To: socket design
From: engineering manager
Subject: kick-off, open-top burn-in socket for a 28-lead SOIC

Burn-in houses need a socket that holds a packaged chip without solder while it is baked and tested. They load by machine and by hand, so the top must stay open. The chip must stay gripped once nobody is pressing.

**Chip**
- SOP28, 450 mil class: two rows of 14 leads at 1.27 mm pitch.
- Body 8.7 mm wide, 18.1 to 18.4 mm long.
- Lead span 11.9 ± 0.1 mm. Lead feet lie 5.15 to 5.95 mm from the centre line, 0.4 mm wide and 0.10 to 0.25 mm thick.

**Board**
- 1.6 mm thick, washed after soldering.
- Plated 0.8 mm holes in four lines, 19.05 and 22.86 mm apart. Each line has 2.54 mm pitch, and inner and outer lines are staggered by 1.27 mm.
- Two plain locating holes, 2.1 and 1.6 mm, 16 mm apart on the centre line between the rows.
- Sockets stand on a 30 mm grid, at most 18 mm above the board.

**Loader**
- A flat plate presses straight down. It has a 19 x 13 mm window for the chip and four 2 mm pins, 2.5 mm long, on a 23 mm square.
- It gives 23 N and 3 mm of travel at most. Two fingers must be able to do the same job.

**Duty**
- Oven air at 150 °C, up to 48 hours a run.
- 10,000 insertions.
- 1 A a lead, with at most 50 mΩ through each contact.

**Business**
- 100,000 sockets a year, at a factory cost under 3 US dollars.
- We are a connector maker. Our tool room builds no tools with side slides, and assembly gets one operator on a single shift.

**Design reasoning**

**Getting past the leads and back over them**

The largest chip spans 12.0 mm, so whatever grips its leads from above must first retreat more than 6.0 mm from the middle. It must then come back over feet that end at 5.95 mm. There are 28 of these grips and 23 N to open them, which is about 0.8 N each.

With the top open, nothing holds the chip down. I want at least 0.3 N on each lead for a steady contact, so contacts that only press from below would lift the chip with 28 × 0.3 = 8.4 N. A sprung frame could clamp the leads onto fixed contacts, but one stiff bar can't follow fourteen leads of differing height. I therefore give each contact two jaws: a fixed pad under the lead and a sprung nose over it. The pinch closes within the contact and puts no load on the chip's body.

The loader pushes down and the noses must go outward. A frame around the chip does the conversion: it slides down and wedges an upright lever on each contact outward. When it is released, the contacts close by their own spring, so the frame carries none of the grip.

**Folding the spring into the height**

The lever has to move about 1.3 mm. The simplest contact is a straight upright beam. Even at the 18 mm height limit, only about 10.5 mm is left between its foot and the frame's cam. In beryllium copper 0.42 mm wide, that gives 1.5 × 127,000 × 0.42 × 1.3 / 10.5² = 940 MPa, or 0.86 of the 1,100 MPa yield, which is too much for 10,000 openings. Narrowing the beam to 0.3 mm cuts its stiffness to (0.3/0.42)³ = 36% and the grip with it.

I fold the beam into an S between the foot and the lever, 0.38 to 0.55 mm wide. I estimate 645 MPa when it is fully open, still to be tested.

The whole contact is a flat blank of 0.3 mm strip with no bends. At 2.8 million a year that serves the cost aim: one stamping, then nickel and gold plating while the contacts still hang on their strip. The idle nose hangs 0.35 mm inboard of the pad, so the punch can part them and plating reaches both. It also hangs 0.22 mm below the pad's face, which preloads it as soon as a lead lifts it. On a 0.2 mm lead it should land 5.8 mm from the middle and wipe in to 5.6 mm.

The board's staggered holes call for two blanks that differ only in the tail's position, 9.53 or 11.43 mm from the middle. The tail is 0.5 x 0.3 mm, 0.58 mm over its corners, and enters a 0.8 mm hole. Both blanks share a barbed root that presses into the base.

**A base that moves with the board**

The tails are soldered, so the base should grow as the board does. Over 22.86 mm and 130 °C, an unfilled resin at 55 ppm against a board at 16 ppm would pull the outer tails 0.12 mm apart. PPS with 40% glass grows by about 20 ppm along the flow and more across it, so it stays closer to the board. It moulds in a straight pull.

The base carries a comb of thirteen ribs on each side. Its 0.42 mm slots leave each contact 0.12 mm of play. I hollow the room under the combs from below. The blades that form the comb's slots then span only from z = 8 to 10 mm up to its top at 13.1 mm, instead of all the way from the floor at 4 mm.

The ribs' sloped faces steer the lead tips to 6.05 mm from the middle. A 0.4 mm lead that lines up exactly with its slot could slip past them, so four thin nibs also centre the body. Sloped guides 18.5 mm apart centre its ends.

The tail pattern looks the same after half a turn, so only the board's unlike locating holes can key the socket. Pegs of 2.0 and 1.5 mm fit them. Corner feet 0.7 mm high let the wash drain.

**A frame with hooks but no slides**

Four legs snap under ledges in the base and stop the frame at the top. Each leg is 1.0 mm thick and 4.1 mm long to its hook, and springs 0.3 mm. That is 1.5 × 1.0 × 0.3 / 4.1², just under 3% strain. Glass-filled PPS breaks below 2%, so the frame is unfilled PEI, which yields near 7%. Hooks normally call for side slides. Here, pins through four slots in the frame's top form them, so the mould still opens straight.

The frame's stroke is 2.7 mm, from its skirt at 8.1 mm to the base's plate at 5.4 mm. The loader's plate won't use all of it: it meets the base's corner posts, 14.1 mm high, after 1.9 mm. The cam therefore starts with a fast ramp at 30° to the horizontal and then curves into a face 15° off upright, so most of the opening comes early.

Four stainless coil springs lift the frame. Each has 0.28 mm wire, 2.5 mm outside diameter, nine active coils and 8 mm free length, and a rate of about 0.55 N/mm. Fitted at 6.6 mm it gives 0.8 N, and pressed to 3.9 mm it gives 2.2 N. With closed ends the coils touch at about 11 × 0.28 = 3.1 mm, so they never bind. They are coiled to order; we make the other pieces from bought strip and resin.

**Seventy-two seconds a socket**

One shift of 2,000 hours leaves 72 s for each socket, so a machine must cut the contacts from their strip and insert them. Everything goes in from above: contacts pressed into the base, then springs into their pockets, then the frame until it snaps. Each socket is then cycled with a dummy chip and measured.

**Against the brief**

- **Chip:** the largest body, 18.4 x 8.7 mm, fits its seat of 18.5 x 8.8 mm. The shortest can sit 0.2 mm off lengthwise, and its leads then cover half the contact strip or less. A chip of the smallest span, pushed fully to one side, has lead tips only 5.75 mm from the middle, so the nose meets their very ends before it wipes in. Both cases are to be tested, and the nose must first be reshaped to land inside 5.75 mm. Other body lengths need their own base.
- **Board holes, keying, wash gap:** met. The tails' lines match the holes' at 19.05 and 22.86 mm, each peg has 0.1 mm of play, and the gap is 0.7 mm.
- **Grid and height:** met, at 27 mm square on 30 mm and 16 mm high of 18 mm. Open levers stay inside the outline.
- **Loader pins:** met. The tapered holes are still 2.16 mm wide at the pins' ends, which leaves 0.08 mm a side, and the frame can shift about 0.1 mm to suit.
- **Travel:** met, at 2.7 mm of 3 mm.
- **Force, by plate or two fingers:** to be tested. I estimate 20 N.
- **Opening:** to be tested. I expect 12.5 mm between noses at full stroke, but only 12.1 mm under the flat plate. That is 0.05 mm a side for the widest chip when it is centred and nothing when it sits fully to one side, the tightest margin here. The posts and the splines behind them must be lowered to let the plate go further.
- **Grip, my own 0.3 N:** I estimate 0.31 to 0.48 N with friction. A blank 0.01 mm a side under size drops to 0.25 N on the thinnest lead, so it misses there. The spring's width is the size to control, and it must grow before release, with force and stress worked out again.
- **50 mΩ at 1 A:** to be tested. The fixed arm accounts for about 4 mΩ.
- **150 °C:** both resins bear it, as their heat deflection temperatures are about 200 °C for the PEI and 260 °C for the PPS. Grip after 48 hours is to be tested.
- **10,000 insertions:** to be tested.
- **Frame return:** to be tested. The springs push with 9 N at the bottom, against an estimated 1 N of net drag from the levers.
- **No slides:** met. The price is thin walls beside the hook slots, about 1 mm at the skirt and less at the rim, which may only just fill. A flow study must settle that before the mould is cut.
- **Labour:** the 72 s is to be tested on the line.
- **Cost:** not costed. Gold, tooling and labour must be summed against the 3 dollars before release. Flat contacts, strip plating and straight-pull moulds serve it.

design.py (build123d, millimetres) builds the pieces and their assembly, and ends with product, the parts list, where each made piece names the folder of its shop programs. Its other words: bodies: what moves as one, the first standing still; joins: how the copies of a body hold; joints: a tree, each at 0 in the pose drawn; flexible: thin and springy; stops: copies that meet at the end of a range; springs: their two ends; order: each copy with the way it comes from, and how far; show: about six seconds of the product at work; bends: pressed aside as the other moves; yearly: how many are made in a year; spec: the ratings, loads, sizes and flows of such a product.

FILE: design.py
"""Open-top burn-in socket for a 28-lead SOIC. Each _Z counts from the board's face, each _X and _Y from the middle."""
from math import asin, atan2, hypot, radians, tan

from build123d import *


# The seat takes an SOP28 of the 450 mil class: 11.9 +-0.1 over the leads, whose feet begin 5.15 from the middle
PITCH, PER_ROW = 1.27, 14
SPAN, CHIP_W, CHIP_L = 12, 8.7, 18.4  # the largest such chip
CHIP_PLAY = 0.05

# Both mouldings
SIZE, CORNER_R, DRAFT, SHUT_OFF, PLAY, GUIDE_PLAY = 27, 1.2, 0.5, 3, 0.15, 0.1
EDGE = SIZE / 2
BAY_X = 8.9
LEG_X, LEG_Y, LEG_W = 12.5, 7.6, 3.1
BRIDGE_Y = 4.75
OPEN_Y = 8.45
OPEN_X = 10.7
CATCH_Z, HOOK, LEAD_IN = 4, 0.45, 0.3

# Base
STANDOFF, FOOT_IN, DECK_Z = 0.7, 10, 5.4
SILL_Z, FLOOR_Z = 3.2, 4
SEAT_X, SEAT_Y, WELL_Z = CHIP_L / 2 + CHIP_PLAY, CHIP_W / 2 + CHIP_PLAY, 10
END_X = OPEN_X - GUIDE_PLAY
SHELF_Y, SHELF_Z = 4.9, 10.7
RIB_IN, RIB_OUT, RIB_KNEE, RIB_Z, RIB_LAND = SPAN / 2 + CHIP_PLAY, 7.1, 11.7, 13.1, 0.2
POST_W, POST_IN, POST_OUT, POST_Z = 1.1, 4.7, 7.5, 14.1
POST_X = END_X - POST_W / 2
SPLINE_W, SPLINE_KNEE, SPLINE_Z = 0.9, 13.2, 14
GUIDE_Y, GUIDE_KNEE, GUIDE_Z, GUIDE_LAND = 5, 11.3, 12.9, 0.4
NIB_IN, NIB_OUT, NIB_Z = 4.5, 4.7, 11.6
RECESS_Y, RECESS_Z, VENT_X = 1.75, 7.5, 6.1
SLOT_IN, SLOT_OUT, SLOT_W, COMB_SLOT_W = 4.75, 12.75, 0.45, 0.42
SLOT_MOUTH, MOUTH_H, FLARE, ROOT_SLOT_W, TAIL_SLOT_W = 0.55, 0.2, 30, 0.35, 0.4
ROOM_X, ROOM_LOW, ROOM_HIGH = 9.2, 8, 10
CORES = [(8.3, 2.4, 2, 2.2, 6.2), (3.4, 3.2, 5.8, 1.1, 8.5)]  # x, y, length, width, top
PEG_X, PEG_DS, PEG_L = 8, (2, 1.5), 1.5

# Frame
TOP_Z, SKIRT_Z, WINDOW_Z, BRIDGE_Z, LEG_Z, TOP_R = 16, 8.1, 14.7, 4.3, 3.3, 0.5
STROKE = SKIRT_Z - DECK_Z
NOTCH_TOP, NOTCH_Y, NOTCH_Z = 4.7, 3.2, 10.1
GROOVE_TOP, GROOVE_Y, GROOVE_Z = 1.7, 1.2, 9
MOUTH_X, MOUTH_Y, FUNNEL = 10.95, 8.55, 10
HOLE_PITCH, HOLE_D = 23, 2.6
HOOK_SLOT_L, HOOK_SLOT_W = 0.95, 3.3
HOLE_DEPTH, HOLE_TAPER, HOOK_W, HOOK_LAND = 6.5, 5, 2.7, 0.15
BROW_Z = 12
BROW_Y, CAM_BACK, CAM_Y, CAM_Z = 9.3, 10.15, 10.3, 11.8
CAM_KNEE_Y, CAM_KNEE_Z, CAM_TOP_Y, CAM_R = 11.35, 12.4, 11.95, 1.5  # it ends as steep as an open lever
PANEL_Y, PANEL_W, PANEL_DEPTH = 10.7, 1.5, 0.2
PANELS = [(0, -PANEL_Y, 14), (-7, PANEL_Y, 3.5)]  # x, y, length
DIMPLES = [(0, PANEL_Y, 2.6), (9, PANEL_Y, 1.5), (-9, -PANEL_Y, 1.5)]  # x, y, diameter
BRIDGE_DIMPLE_D = 1.2

# Contacts, of mill-hardened alloy 172 strip that yields at 1100 MPa
# A nose lands on a 0.2 lead 5.8 from the middle, wipes in to 5.6 and pinches it on the pad
# The noses stand 12.1 apart when the frame is level with the posts, and 12.5 at the stop (645 MPa, 0.5% of strain)
STRIP, PUNCH_R, BLEND_R = 0.3, 0.15, 0.35  # 0.12 of play in the comb
TOE_Y, TOE_Z = 12.6, 4.3
HEEL_Y, SOLE_Z, INSTEP_Z = 4.85, 2.6, 3.3
TAIL_IN, TAIL_OUT = 7.5 * PITCH, 9 * PITCH
TAIL_W, TAIL_L, TAIL_TIP = 0.5, 2.5, 0.3  # for plated holes of 0.8 in a 1.6 board
ROOT_Y = (TAIL_IN + TAIL_OUT) / 2
ROOT_W, ROOT_Z = 3.2, 1.35  # it reaches under the toe, on which the contact is pressed in
BARBS, BARB_R, RELIEF = [(2.1, 0.15), (1.7, 0.1)], 0.05, 0.1  # height and bite before rounding
PAD_IN, PAD_OUT, PAD_Z, PAD_H = 5.5, 5.95, 10.9, 0.6
BOW_Y, BOW_R, BOW_W, CREST_W, BUTT_Y, BUTT_W = 6.25, 1.55, 0.42, 0.38, 11.4, 0.55
LEVER_Y, LOOP_Z, LOOP_R, LOOP_W = 10.9, 5.9, 0.25, 0.5
TIP_Z, TIP_R = 11.8, 0.3
ARM_Y, ARM_Z, ARM_W, NECK_W = 6.45, 8.1, 0.7, 0.45
NOSE_Z, NOSE_R, JAW_R, THROAT_Y, THROAT_Z = 11.85, 0.75, 0.1, 6.2, 11.25
JAW_GAP, PRELOAD = 0.35, 0.22  # the idle nose hangs before its pad and this far under the pad's face
NOSE_Y = PAD_IN - JAW_GAP - JAW_R

# Springs
SPRING_D, WIRE = 2.5, 0.28
POCKET_D, SPIGOT_D, SPIGOT_L = 2.8, 1.7, 1.5
SPRING_L, FREE_L, COILS = 6.6, 8, 9  # 0.8 N fitted and 2.2 N pressed
SPRING_Z = SKIRT_Z - SPRING_L

ROW = [(i - (PER_ROW - 1) / 2) * PITCH for i in range(PER_ROW)]
CORNERS = GridLocations(HOLE_PITCH, HOLE_PITCH, 2, 2).locations


def level(z):
    return Plane.XY.offset(z)


def four(x, y):
    return GridLocations(2 * x, 2 * y, 2, 2)


def lean(height, angle=DRAFT):
    return height * tan(radians(angle))


def extrude_down(top, bottom, mode=Mode.SUBTRACT, taper=DRAFT):
    """Extrudes the last sketch downward, with draft."""
    mirror(extrude(amount=top - bottom, taper=taper, mode=Mode.PRIVATE), about=level(top), mode=mode)


def comb_rooms():
    """The room under each comb. It is cored from below, which keeps the mould's blades short."""
    with BuildPart() as rooms:
        with BuildSketch():
            Rectangle(2 * ROOM_X, 2 * (RIB_OUT + lean(RIB_Z - ROOM_HIGH) + lean(ROOM_HIGH, SHUT_OFF)))
        extrude(amount=ROOM_HIGH, taper=SHUT_OFF)
        with BuildSketch(Plane.YZ):
            Polygon((0, 0), (SLOT_IN - lean(ROOM_LOW), 0), (SLOT_IN, ROOM_LOW),
                    (RIB_OUT + lean(RIB_Z - ROOM_HIGH), ROOM_HIGH), (0, ROOM_HIGH), align=None)
            mirror(about=Plane.YZ)
        extrude(amount=EDGE, both=True, mode=Mode.SUBTRACT)
    return rooms.part


def stations(tail_y):
    """Where the contacts with this tail stand: in every other slot, the second row turned half round."""
    first = (TAIL_IN, TAIL_OUT).index(tail_y)
    return [Rot(0, 0, turn) * Pos(x, 0) for turn in (0, 180) for x in ROW[first::2]]


def make_base():
    with BuildPart() as base:
        # Plate on four feet
        with BuildSketch(level(STANDOFF)):
            RectangleRounded(SIZE, SIZE, CORNER_R)
        extrude(amount=DECK_Z - STANDOFF, taper=DRAFT)
        with BuildSketch():
            RectangleRounded(SIZE, SIZE, CORNER_R)
            Rectangle(SIZE, 2 * FOOT_IN, mode=Mode.SUBTRACT)
            Rectangle(2 * FOOT_IN, SIZE, mode=Mode.SUBTRACT)
        extrude(amount=STANDOFF)
        # Bays for the contacts
        with BuildSketch(Plane.YZ):
            Polygon((0, FLOOR_Z), (TOE_Y - FLOOR_Z + SILL_Z, FLOOR_Z), (TOE_Y, SILL_Z), (EDGE, SILL_Z),
                    (EDGE, DECK_Z), (0, DECK_Z), align=None)
            mirror(about=Plane.YZ)
        extrude(amount=BAY_X, both=True, mode=Mode.SUBTRACT)
        # The well's floor, and the ridges that become the combs; their ribs funnel the leads' tips to within 0.1
        back = RIB_OUT + lean(RIB_Z - FLOOR_Z), FLOOR_Z
        shoulder = RIB_OUT + lean(RIB_Z - SHELF_Z), SHELF_Z
        with BuildSketch(Plane.YZ):
            Polygon((0, FLOOR_Z), back, shoulder, (SHELF_Y, SHELF_Z), (SHELF_Y, WELL_Z), (0, WELL_Z), align=None)
            mirror(about=Plane.YZ)
        extrude(amount=POST_X, both=True)
        with BuildSketch(Plane.YZ):
            Polygon((RIB_IN, SHELF_Z), shoulder, (RIB_OUT, RIB_Z), (RIB_OUT - RIB_LAND, RIB_Z), (RIB_IN, RIB_KNEE),
                    align=None)
            mirror(about=Plane.YZ)
        extrude(amount=ROW[-1], both=True)
        # Corner posts, and sloped guides that centre the chip's ends and so bring its leads over the pads
        with BuildSketch(level(DECK_Z)):
            with four(POST_X, (POST_IN + POST_OUT) / 2):
                Rectangle(POST_W, POST_OUT - POST_IN)
        extrude(amount=POST_Z - DECK_Z, taper=DRAFT)
        crest = END_X - lean(GUIDE_Z - DECK_Z)
        with BuildSketch(Plane.XZ):
            Polygon((SEAT_X - lean(GUIDE_KNEE - DECK_Z), DECK_Z), (END_X, DECK_Z), (crest, GUIDE_Z),
                    (crest - GUIDE_LAND, GUIDE_Z), (SEAT_X, GUIDE_KNEE), align=None)
            mirror(about=Plane.YZ)
        extrude(amount=GUIDE_Y, both=True)
        # Splines behind the posts run in the frame's corners and keep it level
        spline_y = OPEN_Y - lean(TOP_Z - SKIRT_Z) - GUIDE_PLAY
        with BuildSketch(Plane.YZ.offset(POST_X), Plane.YZ.offset(-POST_X)):
            Polygon((RIB_OUT, DECK_Z), (spline_y, DECK_Z), (spline_y, SPLINE_KNEE), (RIB_OUT, SPLINE_Z), align=None)
            mirror(about=Plane.YZ)
        extrude(amount=SPLINE_W / 2, both=True)
        # A thin nib before each end rib rises between the chip's body and the bends of its leads
        with BuildSketch(*[Plane.YZ.offset(side * (ROW[-1] - PITCH / 2)) for side in (1, -1)]):
            Polygon((SEAT_Y, WELL_Z), (SHELF_Y, WELL_Z), (SHELF_Y, SHELF_Z), (NIB_OUT, NIB_Z), (NIB_IN, NIB_Z),
                    align=None)
            mirror(about=Plane.YZ)
        extrude(amount=(PITCH - COMB_SLOT_W) / 2, both=True)
        # Recess and vent under the chip
        for length, floor in (SIZE, RECESS_Z), (2 * VENT_X, 0):
            with BuildSketch(level(GUIDE_Z)):
                Rectangle(length, 2 * RECESS_Y)
            extrude_down(GUIDE_Z, floor)
        # Channels for the frame's bridges and legs; each hook rides over a chamfer and runs under a ledge
        with BuildSketch(level(DECK_Z)):
            with GridLocations(SIZE, 0, 2, 1):
                Rectangle(2 * (EDGE - END_X), 2 * (BRIDGE_Y + GUIDE_PLAY))
        extrude_down(DECK_Z, 0)
        ledge = LEG_X - PLAY
        with BuildSketch(Plane.XZ.offset(LEG_Y), Plane.XZ.offset(-LEG_Y)):
            Polygon((ledge, CATCH_Z), (EDGE, CATCH_Z), (EDGE, DECK_Z), (ledge - LEAD_IN, DECK_Z),
                    (ledge, DECK_Z - 2 * LEAD_IN), align=None)
            mirror(about=Plane.YZ)
        extrude(amount=LEG_W / 2 + PLAY, both=True, mode=Mode.SUBTRACT)
        with BuildSketch(level(STANDOFF)):
            with four(EDGE, LEG_Y):
                Rectangle(2 * (EDGE - ledge + HOOK + PLAY), LEG_W + 2 * (PLAY + lean(CATCH_Z - STANDOFF)))
        extrude(amount=CATCH_Z - STANDOFF, taper=DRAFT, mode=Mode.SUBTRACT)
        # Spring pockets
        with BuildSketch(level(DECK_Z)):
            with Locations(CORNERS):
                Circle(POCKET_D / 2)
        extrude_down(DECK_Z, SPRING_Z)
        add(comb_rooms(), mode=Mode.SUBTRACT)
        # For each contact a slot through comb and floor and a pocket for its root, all with flared mouths
        slot = (SLOT_IN + SLOT_OUT) / 2, SLOT_OUT - SLOT_IN, SLOT_MOUTH
        pocket = ROOT_Y, ROOT_W, SLOT_W - 2 * lean(FLOOR_Z - SOLE_Z)
        for y, length, mouth, width, top, bottom, draft in ((*slot, COMB_SLOT_W, RIB_Z, ROOM_LOW, 0),
                                                            (*slot, SLOT_W, FLOOR_Z, SOLE_Z, DRAFT),
                                                            (*pocket, ROOT_SLOT_W, SOLE_Z, ROOT_Z - PLAY, DRAFT)):
            for across, end, taper in (width, bottom, draft), (mouth, top - MOUTH_H, FLARE):
                with BuildSketch(level(top)):
                    with GridLocations(PITCH, 2 * y, PER_ROW, 2):
                        Rectangle(across, length)
                extrude_down(top, end, taper=taper)
        # Holes for the tails
        with BuildSketch(level(SOLE_Z)):
            with Locations([place * Pos(0, y) for y in (TAIL_IN, TAIL_OUT) for place in stations(y)]):
                Rectangle(TAIL_SLOT_W, TAIL_W + PLAY)
        extrude_down(SOLE_Z, 0)
        # Underside: cores under the ends and the well, and two unlike pegs that key the socket to its board
        for x, y, length, width, top in CORES:
            with BuildSketch(level(STANDOFF)):
                with four(x, y):
                    Rectangle(length, width)
            extrude(amount=top - STANDOFF, taper=DRAFT, mode=Mode.SUBTRACT)
        with BuildSketch(level(STANDOFF)):
            for x, d in zip((-PEG_X, PEG_X), PEG_DS):
                with Locations((x, 0)):
                    Circle(d / 2)
        extrude(amount=-STANDOFF - PEG_L)
        chamfer(base.edges().group_by(Axis.Z)[0], LEAD_IN)
    return base.part


def make_frame():
    with BuildPart() as frame:
        # Block
        with BuildSketch(level(SKIRT_Z)):
            RectangleRounded(SIZE, SIZE, CORNER_R)
        extrude(amount=TOP_Z - SKIRT_Z, taper=DRAFT)
        # Stepped notch for tweezers; its rim and the top's are rounded
        with BuildSketch(Plane.YZ) as notch:
            Polygon((-NOTCH_Y, NOTCH_Z), (NOTCH_Y, NOTCH_Z), (NOTCH_TOP, TOP_Z), (-NOTCH_TOP, TOP_Z), align=None)
            fillet(notch.vertices().group_by(Axis.Y)[0], TOP_R)
        extrude(amount=EDGE, both=True, mode=Mode.SUBTRACT)
        fillet(frame.edges().filter_by(lambda edge: edge.center().Z > (NOTCH_Z + TOP_Z) / 2 - TOP_R), TOP_R)
        with BuildSketch(Plane.YZ):
            Polygon((-GROOVE_Y, GROOVE_Z), (GROOVE_Y, GROOVE_Z), (GROOVE_TOP, NOTCH_Z), (-GROOVE_TOP, NOTCH_Z),
                    align=None)
        extrude(amount=EDGE, both=True, mode=Mode.SUBTRACT)
        # Opening for the chip, with a funnelled mouth
        with BuildSketch(level(TOP_Z)):
            Rectangle(2 * MOUTH_X, 2 * MOUTH_Y)
        extrude_down(TOP_Z, BROW_Z, taper=FUNNEL)
        with BuildSketch(level(TOP_Z)):
            Rectangle(2 * (OPEN_X + lean(TOP_Z - SKIRT_Z)), 2 * OPEN_Y)
        extrude_down(TOP_Z, SKIRT_Z)
        # Windows, which hollow each bar out to an inner wall and a cam rib.
        # The cam's ramp opens the noses before a flat pusher meets the posts
        with BuildSketch(level(SKIRT_Z)):
            Rectangle(2 * BAY_X, 2 * SIZE)
        windows = extrude(amount=WINDOW_Z - SKIRT_Z, taper=DRAFT, mode=Mode.PRIVATE)
        with BuildSketch(Plane.YZ):
            with BuildLine():
                Polyline((CAM_Y, CAM_Z), (CAM_BACK, CAM_Z), (CAM_BACK - lean(WINDOW_Z - CAM_Z), WINDOW_Z),
                         (CAM_TOP_Y, WINDOW_Z))
                FilletPolyline((CAM_TOP_Y, WINDOW_Z), (CAM_KNEE_Y, CAM_KNEE_Z), (CAM_Y, CAM_Z), radius=CAM_R)
            make_face()
            Polygon((0, BROW_Z), (BROW_Y, BROW_Z), (BROW_Y + lean(WINDOW_Z - BROW_Z), WINDOW_Z), (0, WINDOW_Z),
                    align=None)
            mirror(about=Plane.YZ)
        cams = extrude(amount=EDGE, both=True, mode=Mode.PRIVATE)
        add(windows - cams, mode=Mode.SUBTRACT)
        # The bridges reach down into the base's channels and guide the frame
        with BuildSketch(level(SKIRT_Z)):
            with GridLocations(OPEN_X + EDGE, 0, 2, 1):
                Rectangle(EDGE - OPEN_X, 2 * BRIDGE_Y)
        extrude_down(SKIRT_Z, BRIDGE_Z, Mode.ADD)
        # Legs, their hooks, and the slots through which the mould forms these
        with BuildSketch(level(SKIRT_Z)):
            with four((LEG_X + EDGE) / 2, LEG_Y):
                Rectangle(EDGE - LEG_X, LEG_W)
        extrude_down(SKIRT_Z, LEG_Z, Mode.ADD)
        with BuildSketch(Plane.XZ.offset(LEG_Y), Plane.XZ.offset(-LEG_Y)):
            Polygon((LEG_X, LEG_Z), (LEG_X + HOOK, LEG_Z), (LEG_X, SKIRT_Z), (LEG_X - lean(SKIRT_Z - CATCH_Z), CATCH_Z),
                    (LEG_X - HOOK, CATCH_Z), (LEG_X - HOOK, CATCH_Z - HOOK_LAND), align=None)
            mirror(about=Plane.YZ)
        extrude(amount=HOOK_W / 2, both=True)
        with BuildSketch(level(TOP_Z)):
            with four(LEG_X + lean(TOP_Z - SKIRT_Z) - HOOK_SLOT_L / 2, LEG_Y):
                Rectangle(HOOK_SLOT_L, HOOK_SLOT_W)
        extrude_down(TOP_Z, SKIRT_Z)
        # Tapered holes for a loader's pins above, spigots for the springs below
        with BuildSketch(level(TOP_Z)):
            with Locations(CORNERS):
                Circle(HOLE_D / 2)
        extrude_down(TOP_Z, TOP_Z - HOLE_DEPTH, taper=HOLE_TAPER)
        with BuildSketch(level(SKIRT_Z)):
            with Locations(CORNERS):
                Circle(SPIGOT_D / 2)
        extrude_down(SKIRT_Z, SKIRT_Z - SPIGOT_L, Mode.ADD, FUNNEL)
        # Sunk panels and dimples
        with BuildSketch(level(TOP_Z)):
            for x, y, length in PANELS:
                with Locations((x, y)):
                    Rectangle(length, PANEL_W)
            for x, y, d in DIMPLES:
                with Locations((x, y)):
                    Circle(d / 2)
        with BuildSketch(level(GROOVE_Z)):
            with GridLocations(OPEN_X + EDGE, 0, 2, 1):
                Circle(BRIDGE_DIMPLE_D / 2)
        extrude(amount=-PANEL_DEPTH, mode=Mode.SUBTRACT)
    return frame.part


def spring_edge(belly_y, start_z, bow, loop):
    """Corners (y, z, radius) of one edge of the S-spring: round the bow, down the tangent and round the loop."""
    bow_y, loop_y, crest_z, trough_z = belly_y + bow, LEVER_Y - LOOP_W - LOOP_R, start_z + 2 * bow, LOOP_Z - loop
    run, fall = loop_y - bow_y, start_z + bow - LOOP_Z
    half = tan((atan2(fall, run) + asin((bow + loop) / hypot(run, fall))) / 2)
    return [(belly_y, start_z, bow), (belly_y, crest_z, bow), (bow_y + bow * half, crest_z, bow),
            (loop_y - loop * half, trough_z, loop), (loop_y + loop, trough_z, loop)]


def contact_outline(tail_y):
    """Corners (y, z, radius) round a contact, beginning at its barbed root and its tail."""
    neck = ROOT_W / 2 - RELIEF
    barbs = [(y, z, BARB_R) for z, bite in BARBS for y in (neck, ROOT_W / 2 + bite)]
    root = [(neck, SOLE_Z, BARB_R), *barbs, (neck, ROOT_Z, PUNCH_R)]
    tail = [(TAIL_W / 2, ROOT_Z, PUNCH_R), (TAIL_W / 2, TAIL_W - TAIL_L, BLEND_R), (TAIL_TIP / 2, -TAIL_L, 0)]
    half = [(ROOT_Y, *corner) for corner in root] + [(tail_y, *corner) for corner in tail]
    return [*[(mid - y, z, r) for mid, y, z, r in half], *[(mid + y, z, r) for mid, y, z, r in half[::-1]],
            (TOE_Y, SOLE_Z, PUNCH_R), (TOE_Y, TOE_Z, PUNCH_R),  # toe
            *spring_edge(BOW_Y, TOE_Z, BOW_R, LOOP_R + LOOP_W),
            (LEVER_Y, TIP_Z, TIP_R), (LEVER_Y - 2 * TIP_R, TIP_Z, TIP_R),  # lever
            (LEVER_Y - 2 * TIP_R, ARM_Z + ARM_W, BLEND_R), (ARM_Y + ARM_W, ARM_Z + ARM_W, BLEND_R),  # moving arm
            (THROAT_Y + NECK_W, NOSE_Z, BLEND_R), (NOSE_Y - JAW_R, NOSE_Z, NOSE_R),  # nose
            *contact_window(), (HEEL_Y, SOLE_Z, PUNCH_R)]


def contact_window():
    """Corners (y, z, radius) of the room between the moving arm and the fixed one, from the nose round to the pad."""
    return [(NOSE_Y - JAW_R, PAD_Z - PRELOAD, JAW_R), (NOSE_Y + JAW_R, PAD_Z - PRELOAD, JAW_R),  # nose
            (NOSE_Y + JAW_R, THROAT_Z, BLEND_R), (THROAT_Y, THROAT_Z, PUNCH_R),
            (ARM_Y, ARM_Z, BLEND_R), (LEVER_Y - LOOP_W, ARM_Z, BLEND_R),  # moving arm
            *spring_edge(BOW_Y - BOW_W, TOE_Z - BOW_W, BOW_R + (BOW_W + CREST_W) / 2, LOOP_R)[::-1],
            (BUTT_Y, TOE_Z - BUTT_W, PUNCH_R), (BUTT_Y, INSTEP_Z, PUNCH_R),  # the spring's root
            (HEEL_Y + NECK_W, INSTEP_Z, BLEND_R), (PAD_OUT, PAD_Z - PAD_H, BLEND_R),  # fixed arm
            (PAD_OUT, PAD_Z, JAW_R), (PAD_IN, PAD_Z, JAW_R), (PAD_IN, PAD_Z - PAD_H, 0)]  # pad


def make_contact(tail_y):
    with BuildPart() as contact:
        with BuildSketch(Plane.YZ):
            corners = contact_outline(tail_y)
            with BuildLine():
                FilletPolyline([c[:2] for c in corners], radius=[c[2] for c in corners], close=True)
            make_face()
        extrude(amount=STRIP / 2, both=True)
    return contact.part


def make_inner_contact():
    return make_contact(TAIL_IN)


def make_outer_contact():
    return make_contact(TAIL_OUT)


def make_spring():
    with BuildPart() as spring:
        with BuildSketch():
            Circle(SPRING_D / 2)
            Circle(SPRING_D / 2 - WIRE, mode=Mode.SUBTRACT)
        extrude(amount=SPRING_L)
    return spring.part


BOARD = Pos(0, 0, TAIL_L)

if __name__ == "__main__":
    inner, outer, spring = make_inner_contact(), make_outer_contact(), make_spring()
    assembly = Compound(children=[
        BOARD * make_base(),  # Base-1
        BOARD * make_frame(),  # Frame-1
        *[BOARD * place * inner for place in stations(TAIL_IN)],  # Inner contact
        *[BOARD * place * outer for place in stations(TAIL_OUT)],  # Outer contact
        *[BOARD * place * Pos(0, 0, SPRING_Z) * spring for place in CORNERS],  # Spring
    ])

CONTACTS = {f"{kind} contact-{n}": BOARD * place for kind, y in (("Inner", TAIL_IN), ("Outer", TAIL_OUT))
            for n, place in enumerate(stations(y), 1)}
SPRINGS = {f"Spring-{n}": BOARD * place * Pos(0, 0, SPRING_Z) for n, place in enumerate(CORNERS, 1)}

product = {
    "name": "SOIC28 open-top burn-in test socket",
    "yearly": 100000,
    "pieces": {
        "Base": {"folder": "base", "material": "PPS-GF40", "finish": "#2b2e34 plastic"},
        # Unfilled, for its snap legs and its cams
        "Frame": {"folder": "frame", "material": "PEI", "finish": "#2b2e34 plastic"},
        # Mill-hardened alloy 172, not soft strip; nearly all the flexing is in the S-spring
        "Inner contact": {"folder": "inner_contact", "material": "beryllium copper", "finish": "gold",
                          "flexible": True},
        "Outer contact": {"folder": "outer_contact", "material": "beryllium copper", "finish": "gold",
                          "flexible": True},
        # Hard-drawn spring wire, stress relieved after coiling
        "Spring": {"folder": "spring", "material": "stainless steel 304", "finish": "stainless steel"},
    },
    "bodies": {"base": ["Base-1"], "frame": ["Frame-1"]},
    # The contacts hold by barbs that cut into the base. The frame snaps on once and then slides freely
    "joins": [[copy, "Base-1", "press"] for copy in CONTACTS] + [["Frame-1", "Base-1", "snap"]],
    "joints": [{"name": "push", "type": "slide", "on": "base", "moves": "frame", "at": [0, 0, TAIL_L + SKIRT_Z],
                "axis": [0, 0, -1], "range": [0, STROKE]}],
    # Up, the hooks meet their ledges; down, the frame's corners meet the base
    "stops": [{"joint": "push", "at": end, "between": ["Frame-1", "Base-1"]} for end in (0, STROKE)],
    "bends": [[copy, "Frame-1"] for copy in CONTACTS],
    "springs": [{"copy": copy, "from": ["base", place.position], "to": ["frame", place.position + (0, 0, SPRING_L)]}
                for copy, place in SPRINGS.items()],
    "order": [{"put": ["Base-1"]},
              {"put": list(CONTACTS), "from": [0, 0, 1], "travel": 18},
              {"put": list(SPRINGS), "from": [0, 0, 1], "travel": 12},
              {"put": ["Frame-1"], "from": [0, 0, 1], "travel": 12}],
    "show": [{"move": {"push": end}, "seconds": 1.5} for end in (STROKE, 0, STROKE, 0)],
    "spec": {"size": [SIZE, SIZE, TAIL_L + TOP_Z], "grams": 8, "range_c": [-60, 150], "celsius": [-60, 150],
             "mates": [["Base-1", "SOP28 seat, 1.27 pitch, 11.9 span"], ["Base-1", "burn-in board footprint"]],
             "loads": [{"joint": "push", "newtons": 23}]},
}
